**Product**
A floor-mounted six-axis robot arm for die casting cells, which takes the casting out of the open die and then sprays the die.

**Who needs it, and why**
- Foundries where an operator still reaches into a hot die, and where spraying by hand makes the cycle uneven.

**Volume, cost, maker**
- 200 a year.
- Cost to build: at most USD 12,000, without the control cabinet.
- The maker builds foundry machines. It can spend USD 25,000 on tooling for the whole arm, and has two fitters and a hoist for assembly.

**Work**
- Payload 20 kg at the tool flange, tool included.
- Castings up to 5 kg, held by a round sprue or runner of 15 to 25 mm.
- Wrist centre reaches at least 1,500 mm from the vertical axis.
- Swing of at least 140° to each side; a quarter turn in 1.5 s or less.
- Returns to a taught point within ±0.2 mm.
- Sprays a strip at least 200 mm wide.

**Fits into**
- A steel floor plate, 500 mm square.
- Tool face to ISO 9409-1-50-4-M6.
- 380 V three-phase supply, 4.5 kW; air and release agent at 6 bar.
- Mass at most 300 kg with the tool.

**Environment and safety**
- Release spray and metal dust; IP54.
- If air or power fails, the arm must not sink and the casting must not drop.
- Axis positions must survive a power cut, also while a consumable is being changed.

# The design

**What 20 kg at full stretch asks**

The hard case is the arm straight out and level. I put the payload's centre 100 mm in front of the flange. My link estimates are 47 kg for the lower arm with its reducer carriers, 27 kg for the elbow, 18 kg for the forearm and 5 kg for the wrist.

With 675 mm between shoulder and elbow and 942 mm from elbow to flange, the shoulder holds 9.81 x (20 x 1.72 + 5 x 1.53 + 18 x 1.18 + 27 x 0.675 + 47 x 0.3) = about 940 N m. The elbow holds 9.81 x (20 x 1.04 + 5 x 0.86 + 18 x 0.5) = about 335 N m.

The other hard case is the casting. It hangs beside the flange, so the last axis carries it on a long lever.

**One tool with two ends**

A tool changer would let the arm fetch a gripper and then a spray head, but it costs a coupling and time in every shot. I put the gripper at one end of a crossbar and the nozzles at the other. The gripper stands 478 mm from the J6 axis, so 5 kg asks 5 x 9.81 x 0.478 = 23 N m of J6's rated 33 N m.

Six nozzles at 46 mm pitch make a row of 230 mm. The valves sit in the box between the two ends, so the lines behind them are short and spray starts and stops quickly.

**No balancer and no parallel link**

A balancing cylinder at the shoulder would allow a smaller motor. A 3 kW motor of 9.5 N m through 161:1 gives 1,225 N m after losses, which already covers 940 N m, so the cylinder and its seals can go.

A parallel link would keep the elbow motor down at the shoulder. That motor weighs 9.8 kg, and carrying it at the elbow costs J2 9.8 x 9.81 x 0.675 = 65 N m. I accept that, and keep 225° of elbow travel and a clear side for the conduits.

**Getting sixteen lines through the turning base**

Lines wrapped round the outside would have to follow the whole swing in the spray. I use a hollow J1 reducer with a sleeve of 48 mm bore for all sixteen cables and hoses. The motor must then stand beside the axis: a 24-tooth pinion drives an 80-tooth gear, and with the 36:1 reducer this makes 120:1.

The gear stage comes before the reducer, so its play is divided by 36. Each gear is thinned by 0.15 mm at 100 mm radius for the large one, which gives 0.3 / 100 / 36 x 1,700 = 0.14 mm in all at the wrist, or ±0.07 mm.

**Each axis against its drive**

- J1 mostly accelerates. With the arm out I estimate 185 kg m² including the rotor, so the peak 2,450 N m gives 13 rad/s². At 148°/s a quarter turn takes about 0.8 s.
- J2 needs 940 N m and has 1,225 N m rated. Its brake holds 16 x 161 = 2,580 N m.
- J3 needs 335 N m and has 410 N m. Its brake holds 12 x 105 = 1,260 N m.
- J4 has 141 N m. Its main bearings take 1,160 N m of tilting, against about 300 N m from the loaded forearm.
- J5 has 74 N m, which holds 20 kg at 377 mm from its axis.
- J6 has 33 N m, which holds 20 kg at 168 mm from its axis.

J1 and J2 share one motor type, which serves the cost aim. The J5 and J6 motors lie in the wrist housing. Placed at the elbow they would need concentric shafts through the forearm; where they are, they cost J3 only 2 x 1.66 x 9.81 x 0.66 = 21 N m.

**Iron below, aluminium above**

Base, turret and lower arm are ductile iron. An aluminium lower arm would relieve J2 by some 70 N m that it does not need, and would have about 0.4 times the stiffness at the same section. Iron is also cheaper, and the mass limit allows it.

From the elbow outward every kilogram loads two or more drives, so the housings there are A356. The forearm tube is 82 mm across with a 7 mm wall at its waist. About 230 N m on 28,500 mm³ is 8 MPa, so stiffness sets the section: 20 kg bends it by less than 0.4 mm.

At 200 a year, patterns for sand casting should fit the tooling budget, and permanent moulds for pieces this large would not. Sand casting asks for about 1.5° of draft, rounded roots and 2 to 3 mm of stock on machined faces. Small blocks and plates are milled or laser cut from stock, with no tooling. Shafts, flanges and nozzles are turned.

**Stops that can be replaced**

J1, J2 and J3 each end 3° past their software limit on a 24 mm pin of 42CrMo4 in a polyurethane sleeve. J2 pushing at its peak puts 3,060 / 0.159 = 19 kN on its pin. At 26 mm from the socket that is 19,200 x 26 / 1,357 = 370 MPa, which the pin stands: quenched and tempered, this steel yields at 750 MPa or more. In a crash at speed the pin is meant to bend before the castings do, which is to be tested. It has a thread to draw it out.

**Cables, hoses and what is bought**

Motors, reducers, bearings, belts, seals, valves and the gripper are bought. Eight cables climb the lower arm in a conduit of 22 mm bore and fill 62% of it. They run unbroken from the base sockets to the motors, so there is no joint along the way. The four for the wrist go on through the hollow J4 reducer.

Spray air, agent and gripper air run in separate hoses in a second conduit outside the arm. They have no joint inside the base, where the 380 V terminals are. A spring unit on the forearm takes back the length that the wrist draws.

Two lithium cells are to feed the encoders through a diode each, and are changed one at a time from outside. The board for the diodes is drawn, but its circuit isn't in the model yet.

**Holding the casting without air**

The gripper closes by air and by a 700 N spring, and a check valve traps the air. Once that air has leaked off, the spring alone must hold a still casting out level; in an emergency stop the trapped air helps it. With its centre 100 mm in front of the middle of the prongs, 5 kg asks 49 x 0.1 = 4.9 N m. The three jaws press near opposite ends of the prongs, 30 mm apart, and with one jaw on top hold (2 x 700 - 49) / 3 x 0.015 = 6.8 N m. With J6 turned a quarter they hold least, 2 / 3 x 700 x 0.866 x 0.015 = 6.1 N m. A 260 N spring would fit a cylinder 24 mm shorter, but would hold only 2.4 N m. On a casting that hangs straight down, with an assumed friction of 0.3, the jaws hold 210 N against 49 N.

With the jaws open the spring presses with 875 N. Air at 6 bar gives 1,180 N on the 50 mm piston, so it still opens them. The longer cylinder and its spring add 0.35 kg, which costs J6 1.6 N m. I estimate the gripper's end of the tool at 2.25 kg, 442 mm from the J6 axis, and the nozzles' end at 1.91 kg, 354 mm from it. Together they load J6 with 9.81 x (2.25 x 0.442 - 1.91 x 0.354) = 3.1 N m. A casting whose centre lies 100 mm beyond the gripper's axis then asks 5 x 9.81 x 0.578 + 3.1 = 31 N m of J6's 33 N m. The fingers are serrated to bite, open from 13 to 29 mm, and are changed with the die.

**Order of assembly and service**

1. The J1 reducer and gear go into the turret, the turret onto the base, and the carrier screws in from below.
2. The J1 motor, the J2 drive and the lower arm follow on the hoist.
3. Elbow and wrist are built on the bench. In the wrist, the J5 case and trunnion screws are torqued last, once J5 turns freely.
4. The harness is drawn in with bare contacts, then gets its plug housings, and the covers close.
5. The tool and its conduit come last.

Pins and gauges in reamed holes set the zero of every axis. The links are not dowelled to the reducers, so an axis must be zeroed again after it has been opened.

**Check against the brief**

- Payload 20 kg: met on static drive torque, within the J5 and J6 offsets above; the whole arm is to be load tested.
- Casting 5 kg: met on J6 torque with the casting's centre on the gripper's axis, 27 of 33 N m. At 100 mm beyond it, 31 of 33 N m rests on estimated weights and isn't shown; the tool must be weighed and the sum redone. On the axis about 6 kg is the limit, well under the flange rating; this is the price of the long tool.
- Sprue 15 to 25 mm: met, 13 to 29 mm.
- Reach 1,500 mm: met, 185 + 675 + 840 = 1,700 mm.
- Swing 140°: met, 160° each way.
- Quarter turn in 1.5 s: about 0.8 s calculated, to be tested.
- Repeatability ±0.2 mm: to be tested; the reducers add to the gear's play, and their lost motion must first be summed from the makers' data.
- Spray strip 200 mm: nozzle row 230 mm; coverage to be tested.
- Floor plate 500 mm: met. The foot is 450 mm across and the sockets end 232 mm behind the axis; the mating plugs reach further.
- Tool face: met, to the standard: four M6 on a 50 mm circle, a 31.5 mm H7 centring bore and a 6 mm pin hole.
- Mass 300 kg: met by estimate, 268 kg with an 8 kg tool.
- Supply 4.5 kW: to be tested. The motors add up to 9 kW but do not peak together; a full lift at J2 is 940 x 1.9 = 1.8 kW. But J1 alone reaches 2,450 x 2.58 = 6.3 kW in its 0.8 s quarter turn, so the controller must cap its power; the 1.5 s allowed leaves room.
- Air and agent at 6 bar: valves and lines are chosen for it; spray flow to be tested.
- IP54: to be tested. Gears, wrist motors and valves lie behind seals, gaskets or sealant; the base drains through a groove under its foot. At 12 x 2 mm that groove admits the 1 mm wire that IP5X keeps out, so it needs a filter plug.
- Loss of air or power: the brakes hold the arm, J4 to J6 with 278, 120 and 75 N m against 141, 74 and 33 N m rated; by calculation the spring alone holds a still 5 kg casting out level, at least 6.1 N m against 4.9 N m with its centre 100 mm in front of the prongs' middle. The grip is to be tested.
- Position memory: not shown yet. The voltage behind the diodes and the life of the two 1.2 Ah cells must be worked out from the encoders' backup current.
- Cost and tooling: not costed, so USD 12,000 and USD 25,000 stay open until the parts and the eight castings' patterns are priced. Iron castings, sand patterns, the shared motor and the missing balancer serve them.

With this tool fitted, the controller must keep J6 within ±180° for the conduit. It must keep J5 within 120° while the tool is level, and within 95° once J6 turns it.

design.py (build123d, millimetres) builds the pieces and their assembly, and ends with product, the parts list, where each made piece names the folder of its shop programs. Its other words: bodies: what moves as one, the first standing still; joins: how the copies of a body hold; joints: a tree, each at 0 in the pose drawn; stops: copies that meet at the end of a range; loops: pins that close a linkage; couples: gears, screws, belts and cables; springs: their two ends; cables: drawn only; order: each copy with the way it comes from, and how far; show: about six seconds of the product at work; stands: false if it is held, hung or bolted down; mounted: what a wall, door or bench holds; along: threaded on before the wire is fixed; yearly: how many are made in a year; spec: the ratings, loads, sizes and flows of such a product; drives: what moves each axis; tools: tool points with their payload; unit: two parts of one bought reducer or screw; tolerances: datums, sizes and fits that matter, by piece. Part 1 of 5:

FILE: design.py
"""Six-axis die casting robot, 20 kg, with a gripper and a spray bar on one tool."""
import math
from collections import namedtuple
from functools import cache

from build123d import *


# ---------------------------------------------------------------- ways to say a size
WAY = {"+X": (1, 0, 0), "-X": (-1, 0, 0), "+Y": (0, 1, 0), "-Y": (0, -1, 0), "+Z": (0, 0, 1), "-Z": (0, 0, -1)}
UP, DOWN = (Align.CENTER, Align.CENTER, Align.MIN), (Align.CENTER, Align.CENTER, Align.MAX)
CUT = Mode.SUBTRACT
PIPE = 9.73  # thread G 1/8
PITCH = {3: 0.5, 4: 0.7, 5: 0.8, 6: 1, 8: 1.25, PIPE: 0.907, 10: 1.5, 12: 1.75, 16: 2, 20: 1.5, 32: 1.5, 36: 1.5}
TAP_DRILL = {3: 2.5, 4: 3.3, 5: 4.2, 6: 5, 8: 6.8, PIPE: 8.8, 10: 8.5, 12: 10.2, 20: 18.5, 32: 30.5, 36: 34.5}
CLEAR = {3: 3.4, 4: 4.5, 5: 5.5, 6: 6.6, 8: 9, 10: 11, 12: 13.5, 16: 17.5}
SINK = {3: 6.5, 4: 8, 5: 10, 6: 11, 8: 15, 10: 18, 12: 20, 16: 32}
STOCK, LEAD, PLAY = 3, 0.5, 0.04  # machining stock on castings, lead-in chamfer, a spigot's play in its seat
WIDE_PLAY, RING_PRESS = 0.1, 0.02  # play of the forearm's wide spigot; what a bearing's outer ring has over its seat
DRAFT = math.tan(math.radians(1.5))
SHEET, GASKET, GASKET_GAP = 3.04, 1, 0.8  # a gasket is squeezed by a fifth
FOAM, FOAM_GAP = 3, 2  # closed-cell foam, under thin covers with a long span, is squeezed by a third

# A feature looks "out" of the metal from "level" on that axis; its points are the two other coordinates.
Holes = namedtuple("Holes", "out level points d depth kind m sink")
Seat = namedtuple("Seat", "out level centre d depth core kind")  # kind: face, room, fit, or spigot or groove (core is left standing)
Flat = namedtuple("Flat", "out level centre length width")


def tapped(out, level, points, m, depth, through=False):
    return Holes(out, level, points, m, depth, "tapped through" if through else "tapped", m, 0)


def cleared(out, level, points, m, depth, sink=0):
    return Holes(out, level, points, CLEAR[m], depth, "drilled", m, sink)


def drilled(out, level, points, d, depth, kind="drilled"):
    return Holes(out, level, points, d, depth, kind, 0, 0)


def polar(r, angle, centre=(0, 0)):
    return centre[0] + r * math.cos(math.radians(angle)), centre[1] + r * math.sin(math.radians(angle))


def circle(r, count, start=0, centre=(0, 0)):
    return [polar(r, start + 360 * k / count, centre) for k in range(count)]


def corners(a, b, centre=(0, 0)):
    return [(centre[0] + i * a, centre[1] + j * b) for i, j in ((1, 1), (-1, 1), (-1, -1), (1, -1))]


def plane(out, level=0, at=(0, 0)):
    origin = {"X": (level, *at), "Y": (at[0], level, at[1]), "Z": (*at, level)}[out[1]]
    return Plane(origin, (0, 1, 0) if out[1] == "X" else (1, 0, 0), WAY[out])


def polygon(on, points, r=0):
    """All corners are rounded by r, or a single one by a third number on its point."""
    with BuildSketch(on) as sketch:
        Polygon(*[p[:2] for p in points], align=None)
        if r:
            fillet(sketch.vertices(), r)
        for x, y, radius in [p for p in points if len(p) == 3]:
            fillet(sketch.vertices().sort_by_distance((x, y))[0], radius)
    return sketch.sketch


def turned(profile, on=Plane.XY, mode=Mode.ADD):
    """Revolves a profile of (radius, height) about the plane's normal."""
    revolve(polygon(Plane(on.origin, on.x_dir, -on.y_dir), profile), Axis(on.origin, on.z_dir), mode=mode)


def ring(inner, outer, z0, z1, on=Plane.XY, mode=Mode.ADD):
    turned([(inner / 2, z0), (outer / 2, z0), (outer / 2, z1), (inner / 2, z1)], on, mode)


def block(x0, x1, y0, y1, z0, z1, mode=Mode.ADD):
    with Locations((min(x0, x1), min(y0, y1), min(z0, z1))):
        Box(abs(x1 - x0), abs(y1 - y0), abs(z1 - z0), align=Align.MIN, mode=mode)


def blend(part, r, *near):
    """Rounds the edges that pass nearest to these points."""
    fillet([min(part.edges(), key=lambda e: e.distance_to(p)) for p in near], r)


def machine(*features):
    """Takes faces, seats and holes out of the piece in hand."""
    for f in features:
        if isinstance(f, Flat):
            with Locations(plane(f.out, f.level, f.centre)):
                Box(f.length, f.width, STOCK + 1, align=UP, mode=CUT)
        elif isinstance(f, Seat):
            r, c = f.d / 2, f.core / 2
            profile = {"fit": [(0, 0), (r + LEAD, 0), (r, -LEAD), (r, -f.depth), (0, -f.depth)],
                       "spigot": [(c - LEAD, 0), (r, 0), (r, -f.depth), (c, -f.depth), (c, -LEAD)],
                       "groove": [(c, 0), (r, 0), (r, -f.depth), (c, -f.depth)]}
            turned(profile.get(f.kind, [(0, 0), (r, 0), (r, -f.depth), (0, -f.depth)]), plane(f.out, f.level, f.centre), CUT)
        else:
            with Locations(*[plane(f.out, f.level, p) for p in f.points]):
                Cylinder(f.d / 2, f.depth, align=DOWN, mode=CUT)
                if f.kind == "tapped":
                    Cylinder(TAP_DRILL[f.m] / 2, f.depth + 2 * PITCH[f.m], align=DOWN, mode=CUT)
                if f.sink:
                    Cylinder(SINK[f.m] / 2, f.sink, align=DOWN, mode=CUT)


def heads(place, holes):
    """Where the heads of the screws through these holes bear."""
    return [place * plane(holes.out, holes.level, p).location * Pos(0, 0, -holes.sink) for p in holes.points]


# ---------------------------------------------------------------- axes
SHOULDER_OUT, SHOULDER_UP = 185, 520
ARM_LENGTH, ARM_LEAN = 675, 28
ELBOW_UP, FOREARM_LENGTH, FLANGE_OUT = 160, 825, 117
SHOULDER = (SHOULDER_OUT, SHOULDER_UP)
ELBOW = polar(ARM_LENGTH, 90 + ARM_LEAN, SHOULDER)
WRIST = (ELBOW[0] + FOREARM_LENGTH, ELBOW[1] + ELBOW_UP)
J1_RANGE, J2_RANGE, J3_RANGE = (-160, 160), (ARM_LEAN - 95, ARM_LEAN + 155), (-173, 52)
OVERRUN = 3  # degrees from a software limit to its buffer
# Each main axis stops on a tough pin in a polyurethane sleeve; in a crash the pin bends, takes the energy, and is drawn and changed
STOP_PIN, STOP_PIN_LENGTH, STOP_SOCKET, STOP_PRESS, BUFFER_BORE, BUFFER_D, BUFFER_LENGTH = 24, 72, 30, 0.04, 23.4, 34, 40
ZERO_PIN, ZERO_GAUGE = 8, 6  # in the pose as drawn a pin passes two holes at each of J1 to J3, and a two-pin gauge enters two at each of J4 to J6
PORT_SEAL, PORT_SEAT = (12, 1.5), (15, 1.2)  # O-ring round the grease outlet of a reducer's carrier

# ---------------------------------------------------------------- servo motors, shaft along +z from the flange
Motor = namedtuple("Motor", "size length flange spigot pilot pcd bolt shaft reach core stack")
MAIN_MOTOR = Motor(130, 188, 14, 110, 6, 145, 8, 22, 55, 68, 72)
ELBOW_MOTOR = Motor(130, 167, 14, 110, 6, 145, 8, 22, 55, 68, 50)
ROLL_MOTOR = Motor(80, 160, 10, 70, 3, 90, 6, 19, 40, 42, 64)
WRIST_MOTOR = Motor(60, 118, 8, 50, 3, 70, 4, 14, 30, 32, 44)
WRIST_CAP, WRIST_PLUGS, WRIST_PLUG_LENGTH = 40, [(17.5, 31), (13, 15)], 28  # its angled plugs for power and encoder lie across its cap: their size, and how far from its end
PLUG_SIZES = (0.22, 0.14)  # the larger motors' plugs for power and encoder, as a share of the flange
KEYS = {10: (3, 1.2), 14: (5, 2), 19: (6, 2.5), 22: (6, 2.5), 36: (10, 2)}  # DIN 6885 keys by shaft: width, and height over the shaft; the hollow shaft of J4 has the low form
CORD, GLAND_DEEP, GLAND_WIDE = 2, 1.6, 2.7  # O-rings of the gear rooms, and their grooves
SMALL_CORD, SMALL_DEEP, SMALL_WIDE = 1.5, 1.2, 2  # the wrist's thin O-rings, and their grooves


def key_top(shaft):
    return shaft / 2 + KEYS[shaft][1]


def keyway(shaft):
    """Width of a hub's keyway, and how far from the axis it ends."""
    return KEYS[shaft][0] + 0.02, key_top(shaft) + 0.3


def fitted_key(shaft, z0, z1):
    """The key that a bought shaft comes with."""
    block(shaft / 2 - 2, key_top(shaft), -KEYS[shaft][0] / 2, KEYS[shaft][0] / 2, z0, z1)


def cut_keyway(shaft, z0, z1):
    width, top = keyway(shaft)
    block(0, top, -width / 2, width / 2, z0, z1, CUT)


def motor_screws(m, centre=(0, 0)):
    return circle(m.pcd / 2, 4, 45, centre)


def motor_holes(m):
    return cleared("-Z", -m.flange, motor_screws(m), m.bolt, m.flange)


def motor_seats(out, level, centre, depth, core):
    """The recess for the O-ring round a large motor's spigot, and the bore that centres it."""
    d = MAIN_MOTOR.spigot
    return [Seat(out, level, centre, d + 2 * GLAND_WIDE, GLAND_DEEP, core, "room"), Seat(out, level - GLAND_DEEP, centre, d, depth - GLAND_DEEP, core, "fit")]


def motor_rooms(m):
    """Back faces of the stator's, the brake's and the encoder's room."""
    stator = -m.flange - m.stack - m.size / 8
    return stator, stator - m.size / 5 - 3, -m.length + 3


def motor_plugs(m):
    """Mouths of the power and the encoder plug, and the way they look."""
    if m.size == WRIST_MOTOR.size:
        return [((-8, 23, -m.length + z), (-1, 0, 0)) for _, z in WRIST_PLUGS]
    power = -0.64 * m.length
    return [((0, m.size * 0.92, power), (0, 1, 0)), ((0, m.size * 0.6, power - m.size / 4), (0, 1, 0))]


@cache
def make_motor(m):
    half, cap = m.size / 2, WRIST_CAP if m is WRIST_MOTOR else m.size / 5
    stator, brake, encoder = motor_rooms(m)
    notch = motor_screws(m)[0][0] - m.bolt
    with BuildPart() as motor:
        with BuildSketch():
            Rectangle(m.size, m.size)
            chamfer(vertices(), m.size / 16)
        extrude(amount=-m.flange)
        with BuildSketch(Plane.XY.offset(-m.flange)):
            Rectangle(m.size - 2, 2 * notch)
            Rectangle(2 * notch, m.size - 2)
            chamfer([v for v in vertices() if max(abs(v.X), abs(v.Y)) > notch + 0.1], m.size / 32)
        extrude(amount=-(m.length - m.flange - cap))
        with BuildSketch(Plane.XY.offset(-m.flange - 8)):  # cooling grooves
            with PolarLocations(half, 4), GridLocations(1, m.size * 0.44, 1, 2):
                Rectangle(m.size / 7, m.size / 9)
        extrude(amount=-0.53 * m.length, mode=CUT)
        with BuildSketch(Plane.XY.offset(-m.flange - 8 - 0.53 * m.length)):  # the seam between stator and rear housing
            Rectangle(m.size, m.size)
            Rectangle(m.size - 4, m.size - 4, mode=CUT)
        extrude(amount=1, mode=CUT)
        r = half * (0.75 if m.size == WRIST_MOTOR.size else 0.94)
        turned([(0, -m.length + cap), (r, -m.length + cap), (r, -m.length + 5), (r - 5, -m.length), (0, -m.length)])
        turned([(0, 0), (m.spigot / 2 - PLAY / 2, 0), (m.spigot / 2 - PLAY / 2, m.pilot - 1), (m.spigot / 2 - 1, m.pilot - 0.5), (0, m.pilot - 0.5)])
        if m is WRIST_MOTOR:
            for ((x, y, z), _), (d, _) in zip(motor_plugs(m), WRIST_PLUGS):
                ring(0, d, 0, WRIST_PLUG_LENGTH, plane("+X", x, (y, z)))
        else:
            for ((x, y, z), _), d in zip(motor_plugs(m), PLUG_SIZES):
                ring(0, d * m.size, r * 0.8, y, plane("+Y", 0, (x, z)))
            (_, y, z), _ = motor_plugs(m)[0]
            for wide, top in ((0.17 * m.size, half + 0.07 * m.size), (0.14 * m.size, y - 0.19 * m.size), (0.12 * m.size, y - 0.15 * m.size)):  # the power plug's stepped foot
                block(-wide, wide, half - 3, top, z - wide, z + wide)
            with Locations((0, 0, -m.length + 3)), PolarLocations(r - 3, 4, 22):  # bosses of the cap's screws
                Cylinder(m.size / 22, cap, align=UP)
        ring(0, m.shaft + 0.1, encoder, m.pilot, mode=CUT)
        ring(0, m.core + 1, stator + 3, -m.flange + 2, mode=CUT)
        ring(0, m.size * 0.7, brake + 3, stator, mode=CUT)
        ring(0, m.size * 0.55, encoder, brake, mode=CUT)
        machine(motor_holes(m))
    return motor.part


@cache
def make_rotor(m):
    stator, brake, encoder = motor_rooms(m)
    r = m.shaft / 2
    with BuildPart() as rotor:
        turned([(0, encoder + 2), (r, encoder + 2), (r, stator + 3.2), (r + 3, stator + 3.2), (r + 3, -m.flange - 4 - m.stack), (m.core / 2, -m.flange - 4 - m.stack),
                (m.core / 2, -m.flange - 4), (r + 3, -m.flange - 4), (r + 3, -m.flange + 1.8), (r, -m.flange + 1.8), (r, m.reach - LEAD), (r - LEAD, m.reach), (0, m.reach)])
        fitted_key(m.shaft, m.pilot + 8, m.reach - 2)
    return rotor.part


@cache
def make_brake(m):
    stator, brake, _ = motor_rooms(m)
    with BuildPart() as part:
        ring(m.shaft + 0.4, m.size * 0.7, brake + 3, stator)
        ring(m.size * 0.5, m.size * 0.7, stator - 6, stator - 4, mode=CUT)
    return part.part


@cache
def make_encoder(m):
    _, brake, encoder = motor_rooms(m)
    with BuildPart() as part:
        ring(m.shaft + 0.4, m.size * 0.55, max(encoder + 2, brake - 18), brake)
    return part.part


# ---------------------------------------------------------------- reducers, output along +z from the face that they seat on
Reducer = namedtuple("Reducer", "flange flange_z rear rear_z front front_z output output_z case_holes output_holes")
J1_CASE_ANGLES = [a for a in range(22, 360, 30) if a != 172]  # the pinion stands where the twelfth would be
J1_CASE_R, J1_CARRIER_R = 117, 62
J2_CASE, J2_JACKING = circle(121, 16, 11.25), circle(121, 16)
J2_CARRIER = [polar(70, group + 17 * k) for group in (60, 180, 300) for k in range(-2, 3)]
J3_CASE = circle(81, 16, 11.25)
J3_CARRIER = [polar(42, group + 26 * k) for group in (60, 180, 300) for k in (-1, 0, 1)]
J4_CASE, J4_OUTPUT = circle(64, 12, 15), circle(38, 8, 22.5)
J5_CASE, J5_OUTPUT = circle(48.5, 10, 18), circle(19, 8, 22.5)
J6_CASE, J6_OUTPUT = circle(40, 8, 22.5), circle(22, 8, 22.5)
J1_REDUCER = Reducer(260, (0, 67), 210, -8, 200, 67, 170, 79, cleared("+Z", 67, [polar(J1_CASE_R, -a) for a in J1_CASE_ANGLES], 10, 67, 4), tapped("+Z", 79, circle(J1_CARRIER_R, 8, 22.5), 12, 24))
J2_REDUCER = Reducer(262, (0, 20), 204, -37, 200, 20, 180, 30, cleared("+Z", 20, J2_CASE, 10, 20), tapped("+Z", 30, J2_CARRIER, 10, 20))
J3_REDUCER = Reducer(180, (0, 12), 122, -36, 140, 18, 106, 26, cleared("+Z", 12, J3_CASE, 8, 12), tapped("+Z", 26, J3_CARRIER, 8, 16))
J4_REDUCER = Reducer(138, (0, 14), 112, -48, 114, 42, 96, 48, cleared("+Z", 14, J4_CASE, 5, 14), tapped("+Z", 48, J4_OUTPUT, 6, 14))
J5_REDUCER = Reducer(107, (-6, 0), 60, -6, 86, 37, 56, 43, cleared("-Z", -6, J5_CASE, 4, 6, 3.5), tapped("+Z", 43, J5_OUTPUT, 6, 10))
J6_REDUCER = Reducer(90, (0, 10), 70, -26, 70, 19, 56, 24, cleared("+Z", 10, J6_CASE, 4, 10, 4), tapped("+Z", 24, J6_OUTPUT, 4, 9))
SLEEVE_D, SUN_D, INPUT_D, ROLL_SHAFT_D, ROLL_SHAFT_BORE, WAVE_SHAFT_D, OUTLET_D = 56, 80, 38, 36, 26, 14, 8
SUN_TOP = 18
SUN_SCREWS = circle(48, 6, 30)
SUN_HOLES = tapped("-Z", -SUN_TOP, SUN_SCREWS, 6, 10, True)


def pilot_r(d):
    return (d - PLAY) / 2


def reducer_seal(g):
    """Bore of the O-ring in the face that the case seats on."""
    return g.rear + 3 if g.flange_z[0] == 0 else g.front + 2


def carrier_back(g):
    """The wrist's three reducers are sealed units, shut at the back."""
    return g.rear_z + (7 if g.flange <= J4_REDUCER.flange else 2)


def bearing_bands(g):
    """Where the output bearings lie: an angular pair in a cycloidal reducer, one crossed roller ring in a strain wave gear."""
    return [(carrier_back(g) + 3, carrier_back(g) + 15), (g.front_z - 15, g.front_z - 3)] if g.flange >= J4_REDUCER.flange else [(g.front_z - 11, g.front_z - 2)]


def make_reducer_case(g, shaft=0):
    (z0, z1), rear, front = g.flange_z, pilot_r(g.rear), pilot_r(g.front)
    with BuildPart() as case:
        ring(0, g.flange, z0, z1)
        if g.rear_z < z0:
            turned([(0, g.rear_z), (rear - 1, g.rear_z), (rear, g.rear_z + 1), (rear, z0), (0, z0)])
        if g.front_z > z1:
            turned([(0, z1), (front, z1), (front, g.front_z - 1), (front - 1, g.front_z), (0, g.front_z)])
        if shaft:
            ring(0, g.output + 1, g.rear_z + 5, g.front_z, mode=CUT)
            ring(0, shaft + 0.1, g.rear_z, g.front_z, mode=CUT)
        else:
            ring(0, g.output + 1, g.rear_z, g.front_z, mode=CUT)
            ring(reducer_seal(g) - 0.4, reducer_seal(g) - 0.4 + 2 * GLAND_WIDE, 0, GLAND_DEEP, mode=CUT)
        for a, b in bearing_bands(g):
            ring(0, g.output + 10, a, b, mode=CUT)
        machine(g.case_holes)
        if g is J2_REDUCER:
            machine(drilled("+Z", z1, J2_JACKING, 8, 12))
    return case.part


def make_output_bearing(g):
    a, b = bearing_bands(g)[0]
    with BuildPart() as bearing:
        ring(g.output - 4.9, g.output + 10, 0, b - a)
    return bearing.part


def make_reducer_output(g, bore=0, room=0, outlet=None):
    """The carrier of a cycloidal reducer, with room for its input, or the flexspline and flange of a strain wave gear."""
    r, back = pilot_r(g.output), carrier_back(g)
    with BuildPart() as output:
        turned([(bore / 2, back), (r, back), (r, g.output_z - 1), (r - 1, g.output_z), (bore / 2, g.output_z)])
        for a, b in bearing_bands(g):
            ring(g.output - 5, g.output + 1, a - 0.05, b + 0.05, mode=CUT)
        if room:
            ring(0, room + 1, back, g.output_z - (30 if bore else 6), mode=CUT)
        else:
            ring(0, g.output - 2, back, g.front_z - 14, mode=CUT)
        machine(g.output_holes)
        if outlet:
            machine(drilled("+Z", g.output_z, [outlet], OUTLET_D, g.output_z - back))
    return output.part


@cache
def make_sun_gear():
    with BuildPart() as sun:
        turned([(31, -SUN_TOP - 3.5), (34.5, -SUN_TOP - 3.5), (35 - PLAY / 2, -SUN_TOP - 3), (35 - PLAY / 2, -SUN_TOP), (56, -SUN_TOP), (56, -8), (SUN_D / 2, -8), (SUN_D / 2, 48), (31, 48)])
        machine(SUN_HOLES)
    return sun.part


INPUT_START, INPUT_END = 8, 84
INPUT_SET = tapped("+X", INPUT_D / 2, [(0, 20)], 5, INPUT_D / 2 - 13, True)


@cache
def make_input_gear():
    """Drawn where it sits on its motor's shaft."""
    m = MAIN_MOTOR
    with BuildPart() as gear:
        turned([(0, INPUT_START), (INPUT_D / 2, INPUT_START), (INPUT_D / 2, INPUT_END - 1), (INPUT_D / 2 - 1, INPUT_END), (0, INPUT_END)])
        ring(0, m.shaft + 0.02, INPUT_START, m.reach, mode=CUT)
        cut_keyway(m.shaft, INPUT_START, m.reach)
        machine(INPUT_SET)
    return gear.part


def make_wave_generator(g, tip, end, shoulder, seat=None):
    """With its keyed input shaft, whose tip reaches from its end to a shoulder."""
    with BuildPart() as wave:
        ring(0, tip, end, shoulder)
        ring(0, WAVE_SHAFT_D, shoulder, g.front_z - 15)
        ring(0, g.output - 3, g.rear_z + 7, g.rear_z + 17)
        if seat:
            extrude(key_seat(tip, *seat), tip / 2, mode=CUT)
        else:
            fitted_key(tip, end + 1, shoulder - 3)
    return wave.part


def make_roll_shaft(end):
    """The hollow input shaft of J4, which runs in the reducer's own bearings."""
    with BuildPart() as shaft:
        ring(ROLL_SHAFT_BORE, ROLL_SHAFT_D, end, J4_REDUCER.output_z - 31)
        ring(ROLL_SHAFT_BORE, ROLL_SHAFT_D + 10, carrier_back(J4_REDUCER) - 1.9, carrier_back(J4_REDUCER) - 0.1)
        fitted_key(ROLL_SHAFT_D, end + 1, end + 17)
    return shaft.part


# ---------------------------------------------------------------- base
FOOT_R, FOOT_H, CONE_R, NECK_R, BASE_H, BASE_WALL = 225, 22, 206, 115, 195, 18
BASE_TOP, BASE_MOUTH, HARNESS_D = 168, 178, 48
SCALLOP_OUT, SCALLOP_R, SCALLOPS = 227, 62, (45, 135, 225, 315)
BOX_BACK, BOX_WIDTH, BOX_HEIGHT, BOX_UP = -198, 180, 105, 132.5
BOX_MOUTH = (164, 89, 22)
PANEL_SCREWS = corners(81, 43.5)
CARRIER_SEAT = BASE_H - 4
J1_STOP_R, J1_STOP_ANGLE, LUG_TOP, LUG_R = 158, 135, 217, 25  # the stop pin's lug
J1_STOP = polar(J1_STOP_R, J1_STOP_ANGLE)
J1_ZERO, POST_TOP, RIB_TOP, RIB_FACE, OUTLET_UP = (0, 148), 235, 191, 160, 180  # a rib for the zero hole and the grease outlet
HOLDER_R, HOLDER_ANGLE, CLAMP_SPAN = 90, 135, 32  # the harness's clamp
BASE_UNDERSIDE = Seat("-Z", -STOCK, (0, 0), 2 * FOOT_R + 4, STOCK, 2 * (SCALLOP_OUT - SCALLOP_R - 16), "face")
SLEEVE_SEAT = Seat("+Z", CARRIER_SEAT, (0, 0), 76, 4, HARNESS_D, "fit")
BASE_SEATS = [Seat("+Z", BASE_H + STOCK, (0, 0), 2 * NECK_R + 4, STOCK, HARNESS_D, "face"),
              Seat("+Z", BASE_H, (0, 0), J1_REDUCER.output, BASE_H - CARRIER_SEAT, HARNESS_D, "fit"), SLEEVE_SEAT]
FLOOR_HOLES = cleared("+Z", FOOT_H, [polar(203, a + s) for a in SCALLOPS for s in (-7.5, 7.5)], 16, FOOT_H)
FLOOR_SPOTS = drilled("+Z", FOOT_H + 4, FLOOR_HOLES.points, SINK[16], 6, "spot")
DOWEL_R, DOWEL_ANGLES, DOWEL_BOSS = 208, (135, 315), (20, 58, 38)  # width, length and top of the boss between two floor bolts
FLOOR_DOWELS = drilled("+Z", DOWEL_BOSS[2], [polar(DOWEL_R, a) for a in DOWEL_ANGLES], 12, DOWEL_BOSS[2], "reamed")
DRAIN = (12, 2)  # width and depth of a groove under the foot, below the connector box
BASE_CARRIER_HOLES = cleared("-Z", BASE_TOP - 2, J1_REDUCER.output_holes.points, 12, CARRIER_SEAT - BASE_TOP + 2, 4)
EARTH_SPOT = drilled("-Z", BASE_TOP - 2, [(-84, 0)], 18, 4, "spot")
EARTH_THREAD = tapped("-Z", EARTH_SPOT.level + EARTH_SPOT.depth, EARTH_SPOT.points, 6, 11)
BOX_FACE = Flat("-X", BOX_BACK, (0, BOX_UP), BOX_WIDTH + 2, BOX_HEIGHT + 2)
BOX_HOLES = tapped("-X", BOX_BACK, [(y, BOX_UP + z) for y, z in PANEL_SCREWS], 5, 12)
LUG_FACE = Seat("+Z", LUG_TOP + STOCK, J1_STOP, 2 * LUG_R + 2, STOCK, 0, "face")
J1_STOP_SOCKET = drilled("+Z", LUG_TOP, [J1_STOP], STOP_PIN, STOP_SOCKET, "reamed")
BASE_ZERO = drilled("+Z", POST_TOP, [J1_ZERO], ZERO_PIN, 16, "reamed")
J1_OUTLET = (0, J1_CARRIER_R)
BASE_PORT_SEAT = drilled("+Z", CARRIER_SEAT, [J1_OUTLET], *PORT_SEAT, "spot")
BASE_PORT = drilled("+Z", CARRIER_SEAT, [J1_OUTLET], OUTLET_D, CARRIER_SEAT - OUTLET_UP + 5, "spot")
BASE_GREASE = tapped("+Y", RIB_FACE + 2, [(0, OUTLET_UP)], 10, 16)
BASE_GALLERY = drilled("+Y", BASE_GREASE.level, BASE_GREASE.points, TAP_DRILL[10], BASE_GREASE.level - J1_CARRIER_R, "spot")
HOLDER_THREADS = tapped("-Z", BASE_TOP, [polar(s * CLAMP_SPAN / 2, HOLDER_ANGLE - 90, polar(HOLDER_R, HOLDER_ANGLE)) for s in (-1, 1)], 6, 12)
HOSE_PORTS = tapped("+Y", BOX_WIDTH / 2, [(-182, 148), (-182, 116), (-157, 132)], 20, 11, True)  # spray air, release agent, gripper air


def cone_r(z):
    return CONE_R + (NECK_R - CONE_R) * (z - FOOT_H) / (BASE_H - FOOT_H)


@cache
def base_body():
    with BuildPart() as body:
        turned([(0, 10), (cone_r(10), 10), (cone_r(BASE_H + STOCK), BASE_H + STOCK), (0, BASE_H + STOCK)])
        for angle in SCALLOPS:
            turned([(0, 0), (SCALLOP_R - 0.6, 0), (SCALLOP_R + 3, 130), (0, 130)], plane("+Z", 0, polar(SCALLOP_OUT, angle)), CUT)
        fillet([e for e in edges().filter_by(GeomType.BSPLINE) if 12 < e.center().Z < 130], 6)
        turned([(0, -STOCK), (FOOT_R, -STOCK), (FOOT_R - 0.7, FOOT_H, 3), (0, FOOT_H)])
        fillet(faces().filter_by(Plane.XY).filter_by_position(Axis.Z, FOOT_H - 1, FOOT_H + 1)[0].inner_wires()[0].edges(), 3)
        for angle in DOWEL_ANGLES:
            width, length, top = DOWEL_BOSS
            extrude(polygon(Plane.XY.offset(FOOT_H - 1).rotated((0, 0, angle)), corners(length / 2, width / 2, (DOWEL_R + width / 2 - length / 2, 0)), 3), top - FOOT_H + 1, taper=1.5)
        with BuildSketch(plane("+X", BOX_BACK - STOCK, (0, BOX_UP))):
            RectangleRounded(BOX_WIDTH, BOX_HEIGHT, 8)
        extrude(amount=130)
        turned([(0, 10), (LUG_R + 4, 10), (LUG_R, LUG_TOP + STOCK), (0, LUG_TOP + STOCK)], plane("+Z", 0, J1_STOP))
        extrude(polygon(Plane.XY.offset(110).rotated((0, 0, J1_STOP_ANGLE)), corners(30, 14, (J1_STOP_R - 30, 0))), RIB_TOP - 110, taper=1.5)
        for back, top in ((100, RIB_TOP), (131, POST_TOP)):
            extrude(polygon(Plane.XY.offset(90), [(-16, back), (16, back), (16, RIB_FACE + 4), (-16, RIB_FACE + 4)], 6), top - 90, taper=1.5)
    return body.part


@cache
def base_room():
    with BuildPart() as room:
        turned([(0, -STOCK), (BASE_MOUTH, -STOCK), (BASE_MOUTH, 42), (cone_r(BASE_TOP - 8) - BASE_WALL, BASE_TOP - 8), (104, BASE_TOP), (HARNESS_D / 2, BASE_TOP), (HARNESS_D / 2, BASE_H + STOCK), (0, BASE_H + STOCK)])
        for angle in SCALLOPS:
            turned([(0, -STOCK), (SCALLOP_R + 13, -STOCK), (SCALLOP_R + 16, 140), (0, 140)], plane("+Z", 0, polar(SCALLOP_OUT, angle)), CUT)
        with BuildSketch(plane("+X", BOX_BACK - STOCK, (0, BOX_UP))):
            RectangleRounded(*BOX_MOUTH)
        extrude(amount=100)
        with BuildSketch(plane("+X", BOX_BACK, (0, BOX_UP - 4.5))):
            RectangleRounded(BOX_MOUTH[0] - 4, BOX_MOUTH[1] - 11, BOX_MOUTH[2])
        extrude(amount=140)
    return room.part


@cache
def base_casting():
    with BuildPart() as casting:
        add(base_body())
        add(base_room(), mode=CUT)
    return casting.part


def drain_outline():
    with BuildSketch() as sketch, Locations((-(BASE_MOUTH + FOOT_R) / 2, 0)):
        SlotCenterToCenter(FOOT_R - BASE_MOUTH + 4, DRAIN[0])
    return sketch.sketch


@cache
def make_base():
    with BuildPart() as base:
        add(base_casting())
        machine(BASE_UNDERSIDE, *BASE_SEATS, FLOOR_HOLES, FLOOR_SPOTS, FLOOR_DOWELS, BASE_CARRIER_HOLES, EARTH_SPOT, EARTH_THREAD, BOX_FACE, BOX_HOLES)
        machine(LUG_FACE, J1_STOP_SOCKET, BASE_ZERO, BASE_PORT_SEAT, BASE_PORT, BASE_GREASE, BASE_GALLERY, HOLDER_THREADS, HOSE_PORTS)
        extrude(drain_outline(), DRAIN[1], mode=CUT)
    return base.part


STOP_PIN_PROFILE = [(STOP_PIN / 2 - 1, 0), ((STOP_PIN + STOP_PRESS) / 2, 2), ((STOP_PIN + STOP_PRESS) / 2, STOP_PIN_LENGTH - 1), (STOP_PIN / 2 - 1, STOP_PIN_LENGTH)]
PULLER_THREAD = tapped("+Z", STOP_PIN_LENGTH, [(0, 0)], 8, 12)


@cache
def make_stop_pin():
    with BuildPart() as pin:
        turned([(0, 0), *STOP_PIN_PROFILE, (0, STOP_PIN_LENGTH)])
        machine(PULLER_THREAD)
    return pin.part


SLEEVE_MOUTH, SLEEVE_SEAL, SLEEVE_STEP = 1.5, 71, SLEEVE_SEAT.depth - GLAND_DEEP  # an O-ring under the carrier presses the sleeve down and keeps the grease out of the base
SLEEVE_PROFILE = [(SLEEVE_SEAT.d / 2 - LEAD, 0), (pilot_r(SLEEVE_SEAT.d), LEAD), (pilot_r(SLEEVE_SEAT.d), SLEEVE_STEP), (SLEEVE_SEAT.d / 2 - GLAND_WIDE, SLEEVE_STEP),
                  (SLEEVE_SEAT.d / 2 - GLAND_WIDE, SLEEVE_SEAT.depth - 0.3), (SLEEVE_D / 2, SLEEVE_SEAT.depth - 0.3), (SLEEVE_D / 2, 149), (SLEEVE_D / 2 - 1, 152)]


@cache
def make_cable_sleeve():
    with BuildPart() as sleeve:
        turned([(HARNESS_D / 2, 0), *SLEEVE_PROFILE, (HARNESS_D / 2, SLEEVE_PROFILE[-1][1])])
        chamfer(edges().filter_by(GeomType.CIRCLE).group_by(SortBy.RADIUS)[0], SLEEVE_MOUTH)
    return sleeve.part


# What rises through J1, as (x, y, diameter)
ENCODER_CABLE, INNER_RING, OUTER_RING = 5.5, 8.5, 18
ARM_LINES = [(0, 0, 7.5), *[(*at, d) for at, d in zip(circle(INNER_RING, 7, -10), (7, 6, 6, *[ENCODER_CABLE] * 4))]]  # power of J3 to J6, then their encoders
MOTOR_LINES = [(*polar(OUTER_RING, angle), d) for angle, d in ((38, 10), (72, ENCODER_CABLE), (2, 10), (-30, ENCODER_CABLE))]  # power and encoder of J1, and of J2
TOOL_LINES = [(*polar(OUTER_RING, angle), d) for angle, d in ((190, 10), (156, 8), (128, 6), (102, 6))]  # spray air, release agent, gripper air, cable of valves and switch
INSERT_D, INSERT_SQUEEZE, INSERT_THICK, INSERT_LIP = 60, 2.2, 12, 2


@cache
def make_harness_insert():  # it seals each line, and shuts the turret's deck over the sleeve
    with BuildPart() as insert:
        turned([(0, -INSERT_THICK), (INSERT_D / 2 - 1, -INSERT_THICK), ((INSERT_D + INSERT_SQUEEZE) / 2, 2 - INSERT_THICK), ((INSERT_D + INSERT_SQUEEZE) / 2, 0), (0, 0)])
        ring(0, INSERT_D + 10, 0, INSERT_LIP)
        machine(*[drilled("+Z", INSERT_LIP, [(x, y)], d, INSERT_THICK + INSERT_LIP) for x, y, d in ARM_LINES + MOTOR_LINES + TOOL_LINES])
    return insert.part


# Connector panel, z out of the box and x against the floor's y
PANEL_AT = plane("-X", BOX_BACK - FOAM_GAP, (0, BOX_UP)).location * Rot(0, 0, 180)
POWER_AT, POWER_FLANGE, POWER_CUTOUT, POWER_FRAME = (0, -24), (114, 43, 5), (86, 35), (93, 43, 29)  # heavy-duty rectangular bulkhead housing, size 16 B
POWER_HOLES = cleared("+Z", POWER_FLANGE[2], corners(51.5, 16), 4, POWER_FLANGE[2])
SIGNAL_AT, SOCKET_D, SOCKET_FLANGE, SOCKET_BACK = (0, 24.5), 38.1, 44.5, 16  # MIL-DTL-5015 box receptacle, shell 24
SOCKET_HOLES = cleared("+Z", 3, corners(17.45, 17.45), 3, 3)
BOARD_AT, BOARD_SIZE, BOARD_SCREWS, STANDOFF = (49, 20), (54, 32, 1.6), corners(23, 12), 12
CELL_PLUGS, OUTPUT_PLUG, PLUG_HEIGHT = [(-12, 9), (12, 9)], (0, -9), 8.6
CELLS_AT, CELL_D, CELL_LENGTH = [(-40, 20), (-68, 20)], 14.5, 25  # each cell lies in a holder of its own, and is changed from outside
HOLDER_BARREL, HOLDER_FLANGE, HOLDER_BACK, HOLDER_TOP, CELL_CAP = 20, (22, 36, 3), -6, 22, (24, 8, 3)  # the cap's size across, its thread's length and its floor
CELL_HOLDER_HOLES = cleared("+Z", HOLDER_FLANGE[2], [(0, -14.5), (0, 14.5)], 3, HOLDER_FLANGE[2])
CELL_CAP_THREAD = tapped("-Z", -CELL_CAP[1], [(0, 0)], HOLDER_BARREL, CELL_CAP[1], True)
PANEL_HOLES = cleared("+Z", SHEET, PANEL_SCREWS, 5, SHEET)
POWER_THREADS = tapped("+Z", SHEET, [(POWER_AT[0] + x, POWER_AT[1] + y) for x, y in POWER_HOLES.points], 4, SHEET, True)
PANEL_THREADS = tapped("+Z", SHEET, [(SIGNAL_AT[0] + x, SIGNAL_AT[1] + y) for x, y in SOCKET_HOLES.points] + [(a + x, b + y) for a, b in CELLS_AT for x, y in CELL_HOLDER_HOLES.points], 3, SHEET, True)
PANEL_STANDOFFS = drilled("+Z", SHEET, [(BOARD_AT[0] + x, BOARD_AT[1] + y) for x, y in BOARD_SCREWS], 4.2, SHEET)
BOARD_HOLES = drilled("+Z", BOARD_SIZE[2], BOARD_SCREWS, 3.2, BOARD_SIZE[2])


@cache
def make_connector_panel():
    with BuildPart() as panel:
        with BuildSketch():
            RectangleRounded(BOX_WIDTH, BOX_HEIGHT, 8)
            with Locations(SIGNAL_AT):
                Circle(SOCKET_D / 2 + 0.3, mode=CUT)
            with Locations(POWER_AT):
                RectangleRounded(*POWER_CUTOUT, 3, mode=CUT)
            with Locations(*CELLS_AT):
                Circle(HOLDER_BARREL / 2 + 0.3, mode=CUT)
        extrude(amount=SHEET)
        machine(PANEL_HOLES, POWER_THREADS, PANEL_THREADS, PANEL_STANDOFFS)
    return panel.part


@cache
def make_panel_gasket():
    with BuildPart() as gasket:
        with BuildSketch():
            RectangleRounded(BOX_WIDTH, BOX_HEIGHT, 8)
            RectangleRounded(*BOX_MOUTH, mode=CUT)
        extrude(amount=FOAM)
        machine(PANEL_HOLES)
    return gasket.part


@cache
def make_socket():
    with BuildPart() as socket:
        with BuildSketch():
            RectangleRounded(SOCKET_FLANGE, SOCKET_FLANGE, 4)
        extrude(amount=3)
        ring(0, SOCKET_D, -SOCKET_BACK, 17)
        ring(0, SOCKET_D - 4, 5, 17, mode=CUT)
        block(-1.5, 1.5, SOCKET_D / 2 - 3.5, SOCKET_D / 2 - 1, 4, 16)  # its key
        machine(SOCKET_HOLES)
    return socket.part


@cache
def make_power_socket():
    length, width, height = POWER_FRAME
    with BuildPart() as socket:
        for size, top in ((POWER_FLANGE[:2], POWER_FLANGE[2]), ((length, width), height), ((length - 15, width - 10), -SOCKET_BACK)):
            with BuildSketch():
                RectangleRounded(*size, 4)
            extrude(amount=top)
        block(6 - length / 2, length / 2 - 6, 5 - width / 2, width / 2 - 5, 14, height, CUT)
        block(length / 2 - 10, length / 2 - 6, 6, width / 2 - 5, 14, height)  # its key
        for s in (-1, 1):  # its locking levers
            block(s * length / 2, s * (length / 2 + 14), -9, 9, 18, height)
        machine(POWER_HOLES)
    return socket.part


@cache
def make_backup_board():
    with BuildPart() as board:
        Box(*BOARD_SIZE, align=UP)
        machine(BOARD_HOLES)
    return board.part


@cache
def make_cell():
    with BuildPart() as cell:
        Cylinder(CELL_D / 2, CELL_LENGTH, align=DOWN)
        fillet(edges().filter_by(GeomType.CIRCLE), 1)
    return cell.part


@cache
def make_cell_holder():
    with BuildPart() as holder:
        with BuildSketch():
            RectangleRounded(*HOLDER_FLANGE[:2], 5)
        extrude(amount=HOLDER_FLANGE[2])
        ring(0, HOLDER_BARREL, HOLDER_BACK, HOLDER_TOP)
        ring(0, CELL_D + 0.5, HOLDER_TOP - CELL_LENGTH, HOLDER_TOP, mode=CUT)
        machine(CELL_HOLDER_HOLES)
    return holder.part


@cache
def make_cell_cap():
    across, thread, floor = CELL_CAP
    with BuildPart() as cap:
        turned([(0, -thread), (across / 2, -thread), (across / 2, floor, 1), (0, floor)])
        machine(CELL_CAP_THREAD)
        block(-8, 8, -1, 1, floor - 1.5, floor, CUT)  # the slot for a coin
    return cap.part


# ---------------------------------------------------------------- turret
TURRET_SEAT, TURRET_TOP, DRUM_R, DECK = 270, 355, 139, 20
MODULE, GEAR_TEETH, PINION_TEETH, BACKLASH = 2.5, 80, 24, 0.15
PINION_ANGLE = 164
PINION = polar(MODULE * (GEAR_TEETH + PINION_TEETH) / 2, PINION_ANGLE)
J1_MOTOR_SEAT, POT_FLOOR, POT_D = 372, 283, 72
DECK_BACK, DECK_NEAR, DECK_FAR = -198, -70, 110
HOUSING_R, HOUSING_FRONT, HOUSING_BACK, J2_SEAT, J2_FLOOR, J2_MOTOR_SEAT = 140, -35, 17, -17, 22, 50
GUSSET = [(-190, TURRET_TOP - 5), (60, TURRET_TOP - 5), (60, 525), (12, 509, 80), (-45, 469, 120), (-84, 448, 120), (-168, 385, 20), (-190, 382, 5)]
GUSSET_Y, GUSSET_CORE, PEDESTAL_FRONT, PEDESTAL_BACK = (-47, -35), 24, 197, -14
GUSSET_PORT = tapped("-Y", GUSSET_Y[0], [(-8, 392)], 32, GUSSET_Y[1] - GUSSET_Y[0], True)  # the thin conduit starts here
BUTTRESSES, BUTTRESS_THICK = [(46, 500, 112), (100, 425, 66)], 14  # place, top and foot of each
GEAR_SEAT = TURRET_SEAT + SUN_TOP
THIN_BEARING = (75, 95, 10)  # 6815
BOSS_FACE = GEAR_SEAT + 25
TRAY_Y, TRAY_SCREWS = -154, [(-58, 305), (58, 305)]
CLAMP_AT = (60, TURRET_TOP - DECK / 2)  # the thick conduit's clamp
DOG_ANGLE, DOG_IN, DOG_OUT, DOG_BOTTOM = J1_STOP_ANGLE + 180, 134, 166, 241  # its flanks meet the stop of J1
DOG_FLANK = math.tan(math.radians(180 - J1_RANGE[1] - OVERRUN) - math.asin(BUFFER_D / 2 / J1_STOP_R))
ANVIL = [(60, 440), (60, 530), (8, 530), (8, 488)]  # the gusset is thicker where the stop of J2 meets it
ZERO_R, ZERO_SKEW, EAR_R, EAR_Y = 151, 12, 11, (-13, 5)  # the ear for the zero hole of J2
J2_ZERO = polar(ZERO_R, 90 + ARM_LEAN + ZERO_SKEW, SHOULDER)
TURRET_UNDER = [Seat("-Z", TURRET_SEAT - STOCK, (0, 0), J1_REDUCER.flange + 1, STOCK, J1_REDUCER.rear - 6, "face"),
                Seat("-Z", TURRET_SEAT, (0, 0), J1_REDUCER.rear, 42, J1_REDUCER.rear - 6, "fit"),
                Seat("-Z", BOSS_FACE - STOCK, (0, 0), 120, STOCK, 56, "face"),
                Seat("-Z", BOSS_FACE, (0, 0), THIN_BEARING[1], THIN_BEARING[2], 56, "fit"),
                Seat("-Z", BOSS_FACE + THIN_BEARING[2], (0, 0), 88, 2, 56, "room"),
                Seat("-Z", BOSS_FACE + THIN_BEARING[2] + 2, (0, 0), 72, 8, 56, "fit")]
DECK_BORE = Seat("-Z", TURRET_UNDER[-1].level + TURRET_UNDER[-1].depth, (0, 0), INSERT_D, TURRET_TOP - TURRET_UNDER[-1].level - TURRET_UNDER[-1].depth + 0.5, 56, "fit")
TURRET_J1_HOLES = tapped("-Z", TURRET_SEAT, [polar(J1_CASE_R, a) for a in J1_CASE_ANGLES], 10, 20)
J1_MOTOR_FACE = Flat("+Z", J1_MOTOR_SEAT, PINION, 136, 136)
J1_MOTOR_SEATS = motor_seats("+Z", J1_MOTOR_SEAT, PINION, MAIN_MOTOR.pilot, POT_D)
J1_MOTOR_HOLES = tapped("+Z", J1_MOTOR_SEAT, motor_screws(MAIN_MOTOR, PINION), MAIN_MOTOR.bolt, 18)
J1_GREASE = tapped("+Z", TURRET_TOP, [(-22, 78)], 10, DECK, True)  # grease goes in on the motor's side of J1, J2 and J3, and out through the carrier
TURRET_J1_ZERO = drilled("-Z", TURRET_SEAT + 1, [J1_ZERO], ZERO_PIN, 20, "reamed")
J1_ZERO_WAY = drilled("+Z", TURRET_TOP, [J1_ZERO], ZERO_PIN + 0.5, TURRET_TOP - TURRET_SEAT - 19, "spot")
TURRET_J2_ZERO = drilled("-Y", EAR_Y[0], [J2_ZERO], ZERO_PIN, EAR_Y[1] - EAR_Y[0] + 1, "reamed")
# Four eye bolts DIN 580 M12 lift it in the pose as drawn; each turns freely, 54 across
EYE_THREADS = tapped("+Z", TURRET_TOP, [(89, 87), *[polar(121, a) for a in (110, 245)], polar(146, DOG_ANGLE)], 12, 24)
J2_SEATS = [Seat("-Y", GUSSET_Y[0] - 1, SHOULDER, 2 * HOUSING_R + 2, HOUSING_FRONT - GUSSET_Y[0] + 1, 2 * HOUSING_R - 22, "room"),
            Seat("-Y", HOUSING_FRONT, SHOULDER, J2_REDUCER.flange + 1, J2_SEAT - HOUSING_FRONT, J2_REDUCER.rear - 6, "room"),
            Seat("-Y", J2_SEAT, SHOULDER, J2_REDUCER.rear, J2_FLOOR - J2_SEAT, J2_REDUCER.rear - 6, "fit")]
TURRET_J2_HOLES = tapped("-Y", J2_SEAT, [(SHOULDER_OUT + x, SHOULDER_UP + z) for x, z in J2_CASE], 10, 19)
TRAY_PADS = [Flat("-Y", TRAY_Y, (x, 322), 30, 72) for x, _ in TRAY_SCREWS]
TRAY_THREADS = tapped("-Y", TRAY_Y, TRAY_SCREWS, 8, 16)
J2_MOTOR_CORE = MAIN_MOTOR.spigot - 2 * STOCK
J2_MOTOR_SEATS = [Seat("+Y", J2_MOTOR_SEAT + STOCK, SHOULDER, 176, STOCK, J2_MOTOR_CORE, "face"), *motor_seats("+Y", J2_MOTOR_SEAT, SHOULDER, J2_MOTOR_SEAT - J2_FLOOR, J2_MOTOR_CORE)]
J2_MOTOR_HOLES = tapped("+Y", J2_MOTOR_SEAT, motor_screws(MAIN_MOTOR, SHOULDER), MAIN_MOTOR.bolt, 18)
J2_GREASE = tapped("+Y", J2_FLOOR + 13, [polar(94, -90, SHOULDER)], 10, 13, True)
TURRET_CLAMP_HOLES = tapped("-X", DECK_BACK, [(CLAMP_AT[0] + s * CLAMP_SPAN / 2, CLAMP_AT[1]) for s in (-1, 1)], 6, 12)


def ear(on, at, angle, length):
    """A round-ended lug about a zero hole; it points along that angle."""
    with BuildSketch(on) as sketch, Locations(polar(-length / 2, angle, at)):
        SlotCenterToCenter(length, 2 * EAR_R, rotation=angle)
    return sketch.sketch


def deck_outline(z, inset):
    with BuildSketch(Plane.XY.offset(z)) as sketch:
        Polygon((DECK_BACK + inset, DECK_NEAR + inset), (-40, DECK_NEAR + inset), (-40, DECK_FAR - inset), (DECK_BACK + inset, DECK_FAR - inset), align=None)
        near, far = sketch.vertices().group_by(Axis.X)[0].sort_by(Axis.Y)
        fillet(near, 40 - inset)
        fillet(far, 14 - inset)
    return sketch.sketch

@cache
def turret_drum():
    """All of the turret that lies under its deck, with the motor's pad."""
    under = TURRET_SEAT - STOCK
    with BuildPart() as drum:
        turned([(0, under), (J1_REDUCER.flange / 2 - 1, under), (J1_REDUCER.flange / 2, TURRET_SEAT + 1), (DRUM_R - 1.2, TURRET_SEAT + 1), (DRUM_R + 0.6, TURRET_TOP), (0, TURRET_TOP)])
        dog = [(u, s * u * DOG_FLANK) for u, s in ((DOG_IN, -1), (DOG_OUT, -1), (DOG_OUT, 1), (DOG_IN, 1))]
        for on, outline, z in ((Plane.XY.rotated((0, 0, DOG_ANGLE)), dog, DOG_BOTTOM), (Plane.XY, corners(EAR_R, 2 * EAR_R, (0, J1_ZERO[1] - EAR_R)), TURRET_SEAT + 1)):
            extrude(polygon(on.offset(z), outline, 4), TURRET_TOP - z, taper=-1.2)
        loft([deck_outline(TURRET_TOP - DECK, DECK * DRAFT), deck_outline(TURRET_TOP, 0)])
        turned([(0, POT_FLOOR - 9), (POT_D / 2 + 9, POT_FLOOR - 9, 7), (POT_D / 2 + 11, TURRET_TOP - 5), (0, TURRET_TOP - 5)], plane("+Z", 0, PINION))
        for x, _ in TRAY_SCREWS:
            loft([polygon(Plane.XY.offset(z), corners(half, 8 + half, (x, TRAY_Y - STOCK + 21))) for z, half in ((290, 11.5), (TURRET_TOP, 13))])
        loft([polygon(Plane.XY.offset(z), corners(half, half, PINION), 10) for z, half in ((TURRET_TOP - 1, 66.5), (J1_MOTOR_SEAT + STOCK, 66))])
    return drum.part


@cache
def turret_chamber():
    under, r = TURRET_SEAT - STOCK, J1_REDUCER.rear / 2 - STOCK
    with BuildPart() as chamber:
        turned([(0, under), (r, under), (r, TURRET_TOP - DECK - 6), (r - 6, TURRET_TOP - DECK), (64, TURRET_TOP - DECK), (58, TURRET_TOP - DECK - 6), (58, BOSS_FACE - STOCK), (28, BOSS_FACE - STOCK), (28, TURRET_TOP), (0, TURRET_TOP)])
        ring(0, POT_D, POT_FLOOR, J1_MOTOR_SEAT + STOCK, plane("+Z", 0, PINION))
    return chamber.part


@cache
def turret_body():
    axis, front, r, behind = plane("+Y", 0, SHOULDER), HOUSING_FRONT - STOCK, J2_REDUCER.rear / 2 - STOCK, Plane.XZ.offset(-PEDESTAL_BACK)
    with BuildPart() as body:
        add(turret_drum())
        extrude(polygon(Plane.XZ.offset(-GUSSET_Y[1]), GUSSET), GUSSET_Y[1] - GUSSET_Y[0], dir=(0, -1, 0))
        block(42, PEDESTAL_FRONT, GUSSET_Y[0], PEDESTAL_BACK, TURRET_TOP, 470)
        extrude(polygon(behind, GUSSET) & polygon(behind, ANVIL), PEDESTAL_BACK - GUSSET_Y[1] + 1, dir=(0, -1, 0))
        extrude(ear(Plane.XZ.offset(-EAR_Y[1]), J2_ZERO, 90 + ARM_LEAN + ZERO_SKEW, 20), EAR_Y[1] - EAR_Y[0], dir=(0, -1, 0))
        for x, top, foot in BUTTRESSES:
            extrude(polygon(Plane.YZ.offset(x), [(PEDESTAL_BACK - 2, TURRET_TOP - 2), (foot, TURRET_TOP - 2), (foot, TURRET_TOP + 6, 5), (HOUSING_BACK - 2, top), (PEDESTAL_BACK - 2, top)]), BUTTRESS_THICK, dir=(1, 0, 0))
        ring(0, 2 * HOUSING_R - 8, GUSSET_Y[0], front, axis, CUT)
        turned([(0, front), (HOUSING_R, front), (HOUSING_R, HOUSING_BACK, 4), (112, HOUSING_BACK, 6), (112, J2_FLOOR + 13, 6), (85, J2_FLOOR + 13, 3), (85, J2_MOTOR_SEAT + STOCK), (0, J2_MOTOR_SEAT + STOCK)], axis)
        turned([(0, front), (J2_REDUCER.flange / 2 - STOCK, front), (J2_REDUCER.flange / 2 - STOCK, J2_SEAT - STOCK), (r, J2_SEAT - STOCK), (r, J2_FLOOR + 1), (J2_MOTOR_CORE / 2, J2_FLOOR + 1),
                (J2_MOTOR_CORE / 2, J2_MOTOR_SEAT + STOCK), (0, J2_MOTOR_SEAT + STOCK)], axis, CUT)
        ring(0, GUSSET_CORE, *GUSSET_Y, plane("+Y", 0, GUSSET_PORT.points[0]), CUT)
        first, second = [x for x, _, _ in BUTTRESSES]
        blend(body, 4, *[(x, 40, TURRET_TOP) for x in (first, first + BUTTRESS_THICK, second)], (83, PEDESTAL_BACK, TURRET_TOP))  # roots of the buttresses and of the tray's pads
        blend(body, 4, *[(x + side, -126, 320) for x, _ in TRAY_SCREWS for side in (-13, 13)])
    return body.part


@cache
def turret_casting():
    with BuildPart() as casting:
        add(turret_body())
        add(turret_chamber(), mode=CUT)
    return casting.part


@cache
def make_turret():
    with BuildPart() as turret:
        add(turret_casting())
        machine(*TURRET_UNDER, TURRET_J1_HOLES, J1_MOTOR_FACE, *J1_MOTOR_SEATS, J1_MOTOR_HOLES, J1_GREASE, DECK_BORE, TURRET_J1_ZERO, J1_ZERO_WAY, EYE_THREADS)
        machine(*J2_SEATS, TURRET_J2_HOLES, *TRAY_PADS, TRAY_THREADS, *J2_MOTOR_SEATS, J2_MOTOR_HOLES, J2_GREASE, TURRET_J2_ZERO, TURRET_CLAMP_HOLES, GUSSET_PORT)
    return turret.part


def involute(teeth, module, backlash, steps=5):
    """One flank from root to tip, as (radius, degrees from the tooth's middle)."""
    pitch, pressure = teeth * module / 2, math.radians(20)
    base, root, tip = pitch * math.cos(pressure), pitch - 1.25 * module, pitch + module
    half = (math.pi * module / 2 - backlash) / (2 * pitch) + math.tan(pressure) - pressure
    start = max(base, root)
    flank = [(r, math.degrees(half - math.tan(a := math.acos(min(base / r, 1))) + a)) for r in (start + (tip - start) * (k / steps) ** 1.4 for k in range(steps + 1))]
    return [(root, flank[0][1])] * (root < base) + flank


def gear_outline(teeth):
    flank, step = involute(teeth, MODULE, BACKLASH), 360 / teeth
    (root, foot), (tip, land) = flank[0], flank[-1]
    tooth = [Edge.make_spline([Vector(polar(r, s * t)) for r, t in flank]) for s in (-1, 1)]
    tooth += [Edge.make_three_point_arc(*[polar(r, a) for a in angles]) for r, angles in ((tip, (-land, 0, land)), (root, (foot, step / 2, step - foot)))]
    return Face(Wire([edge.rotate(Axis.Z, k * step) for k in range(teeth) for edge in tooth]))


GEAR_WIDTH, GEAR_BORE, GEAR_SHOULDER, GEAR_HUB = 22, 62, 82, BOSS_FACE - GEAR_SEAT
GEAR_TOP, JOURNAL_R = GEAR_HUB + THIN_BEARING[2], THIN_BEARING[0] / 2 + 0.005
GEAR_PILOT = Seat("-Z", 0, (0, 0), 70, 4, GEAR_BORE, "fit")
GEAR_HOLES = cleared("+Z", GEAR_WIDTH, SUN_SCREWS, 6, GEAR_WIDTH, 7)


@cache
def make_centre_gear():
    with BuildPart() as gear:
        extrude(gear_outline(GEAR_TEETH), GEAR_WIDTH, dir=(0, 0, 1))
        turned([(0, GEAR_WIDTH), (GEAR_SHOULDER / 2, GEAR_WIDTH), (GEAR_SHOULDER / 2, GEAR_HUB), (JOURNAL_R, GEAR_HUB), (JOURNAL_R, GEAR_TOP - LEAD), (JOURNAL_R - LEAD, GEAR_TOP), (0, GEAR_TOP)])
        ring(0, GEAR_BORE, 0, GEAR_TOP, mode=CUT)
        machine(GEAR_PILOT, GEAR_HOLES)
    return gear.part


PINION_WIDTH, PINION_LENGTH, PINION_HUB, PINION_BORE = 26, 74, 44, MAIN_MOTOR.shaft + 0.02
PINION_SET = tapped("+X", PINION_HUB / 2, [(0, 60)], 6, PINION_HUB / 2 - 13, True)


@cache
def make_pinion():
    with BuildPart() as pinion:
        extrude(gear_outline(PINION_TEETH), PINION_WIDTH, dir=(0, 0, 1))
        turned([(0, PINION_WIDTH), (PINION_HUB / 2, PINION_WIDTH), (PINION_HUB / 2, PINION_LENGTH - 1), (PINION_HUB / 2 - 1, PINION_LENGTH), (0, PINION_LENGTH)])
        machine(Seat("+Z", PINION_LENGTH, (0, 0), PINION_BORE, PINION_LENGTH, 0, "fit"))
        cut_keyway(MAIN_MOTOR.shaft, 0, PINION_LENGTH)
        machine(PINION_SET)
    return pinion.part


TRAY_LENGTH, TRAY_DROP, TRAY_DEPTH, TRAY_TOP, TRAY_BEND, TRAY_CORNER = 370, 96, 93, 358, 3, 3
TRAY_HOLES = cleared("-Y", -SHEET, [(x, z - TRAY_TOP) for x, z in TRAY_SCREWS], 8, SHEET)


@cache
def make_hose_tray():
    with BuildPart() as tray:
        with BuildSketch(Plane.YZ):
            Polygon((0, 0), (-TRAY_DEPTH, 0), (-TRAY_DEPTH, -SHEET), (-SHEET, -SHEET), (-SHEET, -TRAY_DROP), (0, -TRAY_DROP), align=None)
            fillet(vertices().sort_by_distance((-SHEET, -SHEET))[0], TRAY_BEND)
            fillet(vertices().sort_by_distance((0, 0))[0], TRAY_BEND + SHEET)
        extrude(amount=TRAY_LENGTH / 2, both=True)
        fillet(edges().filter_by(Axis.Z).group_by(Axis.Y)[0] + edges().filter_by(Axis.Y).group_by(Axis.Z)[0], TRAY_CORNER)
        machine(TRAY_HOLES)
    return tray.part


# ---------------------------------------------------------------- lower arm: x along it from J2, z outward from the robot's middle plane
ARM_AT = Plane((SHOULDER_OUT, 0, SHOULDER_UP), (-math.sin(math.radians(ARM_LEAN)), 0, math.cos(math.radians(ARM_LEAN))), (0, -1, 0)).location
HUB_R, TOP_R, ARM_FLARE = 112, 72, 7.5
ARM_WAIST = [(180, 90), (300, 80), (440, 74)]
ARM_BACK, ARM_BACK_TOP, ARM_PARTING, ARM_FACE, ARM_CROWN, ARM_WALL = 57, 70, 88, 138, 153, 10
ARM_SLOPE = (190, 470)
J2_OUTPUT, J3_SEAT = J2_REDUCER.output_z - J2_SEAT, -46
J3_OUTPUT_Z = J3_REDUCER.output_z - J3_SEAT
PLATE_AT, PLATE_SIZE, PLATE_SHEET = 363, (400, 90), 1.52
PLATE_SCREWS = corners(190, 37)
ARM_WINDOW, CORE_HOLE, CHANNEL_ENDS = (350, 60), (325, -22), (116, 598)
THIN_CONDUIT, THIN_BORE, THICK_CONDUIT = 26, 22, 36
CONDUIT_Z, CONDUIT_WAY = 116, 42  # the thin conduit runs up the channel, and passes the wall of each hub by a cored hole
J2_STOP_R, J3_STOP_R, J3_STOP_ANGLE, J3_ZERO_R, STOP_BOSS = 159, 109, 208, 96, (46, 44)
STOPS = [(polar(J2_STOP_R, -12), ARM_BACK), (polar(J3_STOP_R, J3_STOP_ANGLE, (ARM_LENGTH, 0)), ARM_BACK_TOP)]
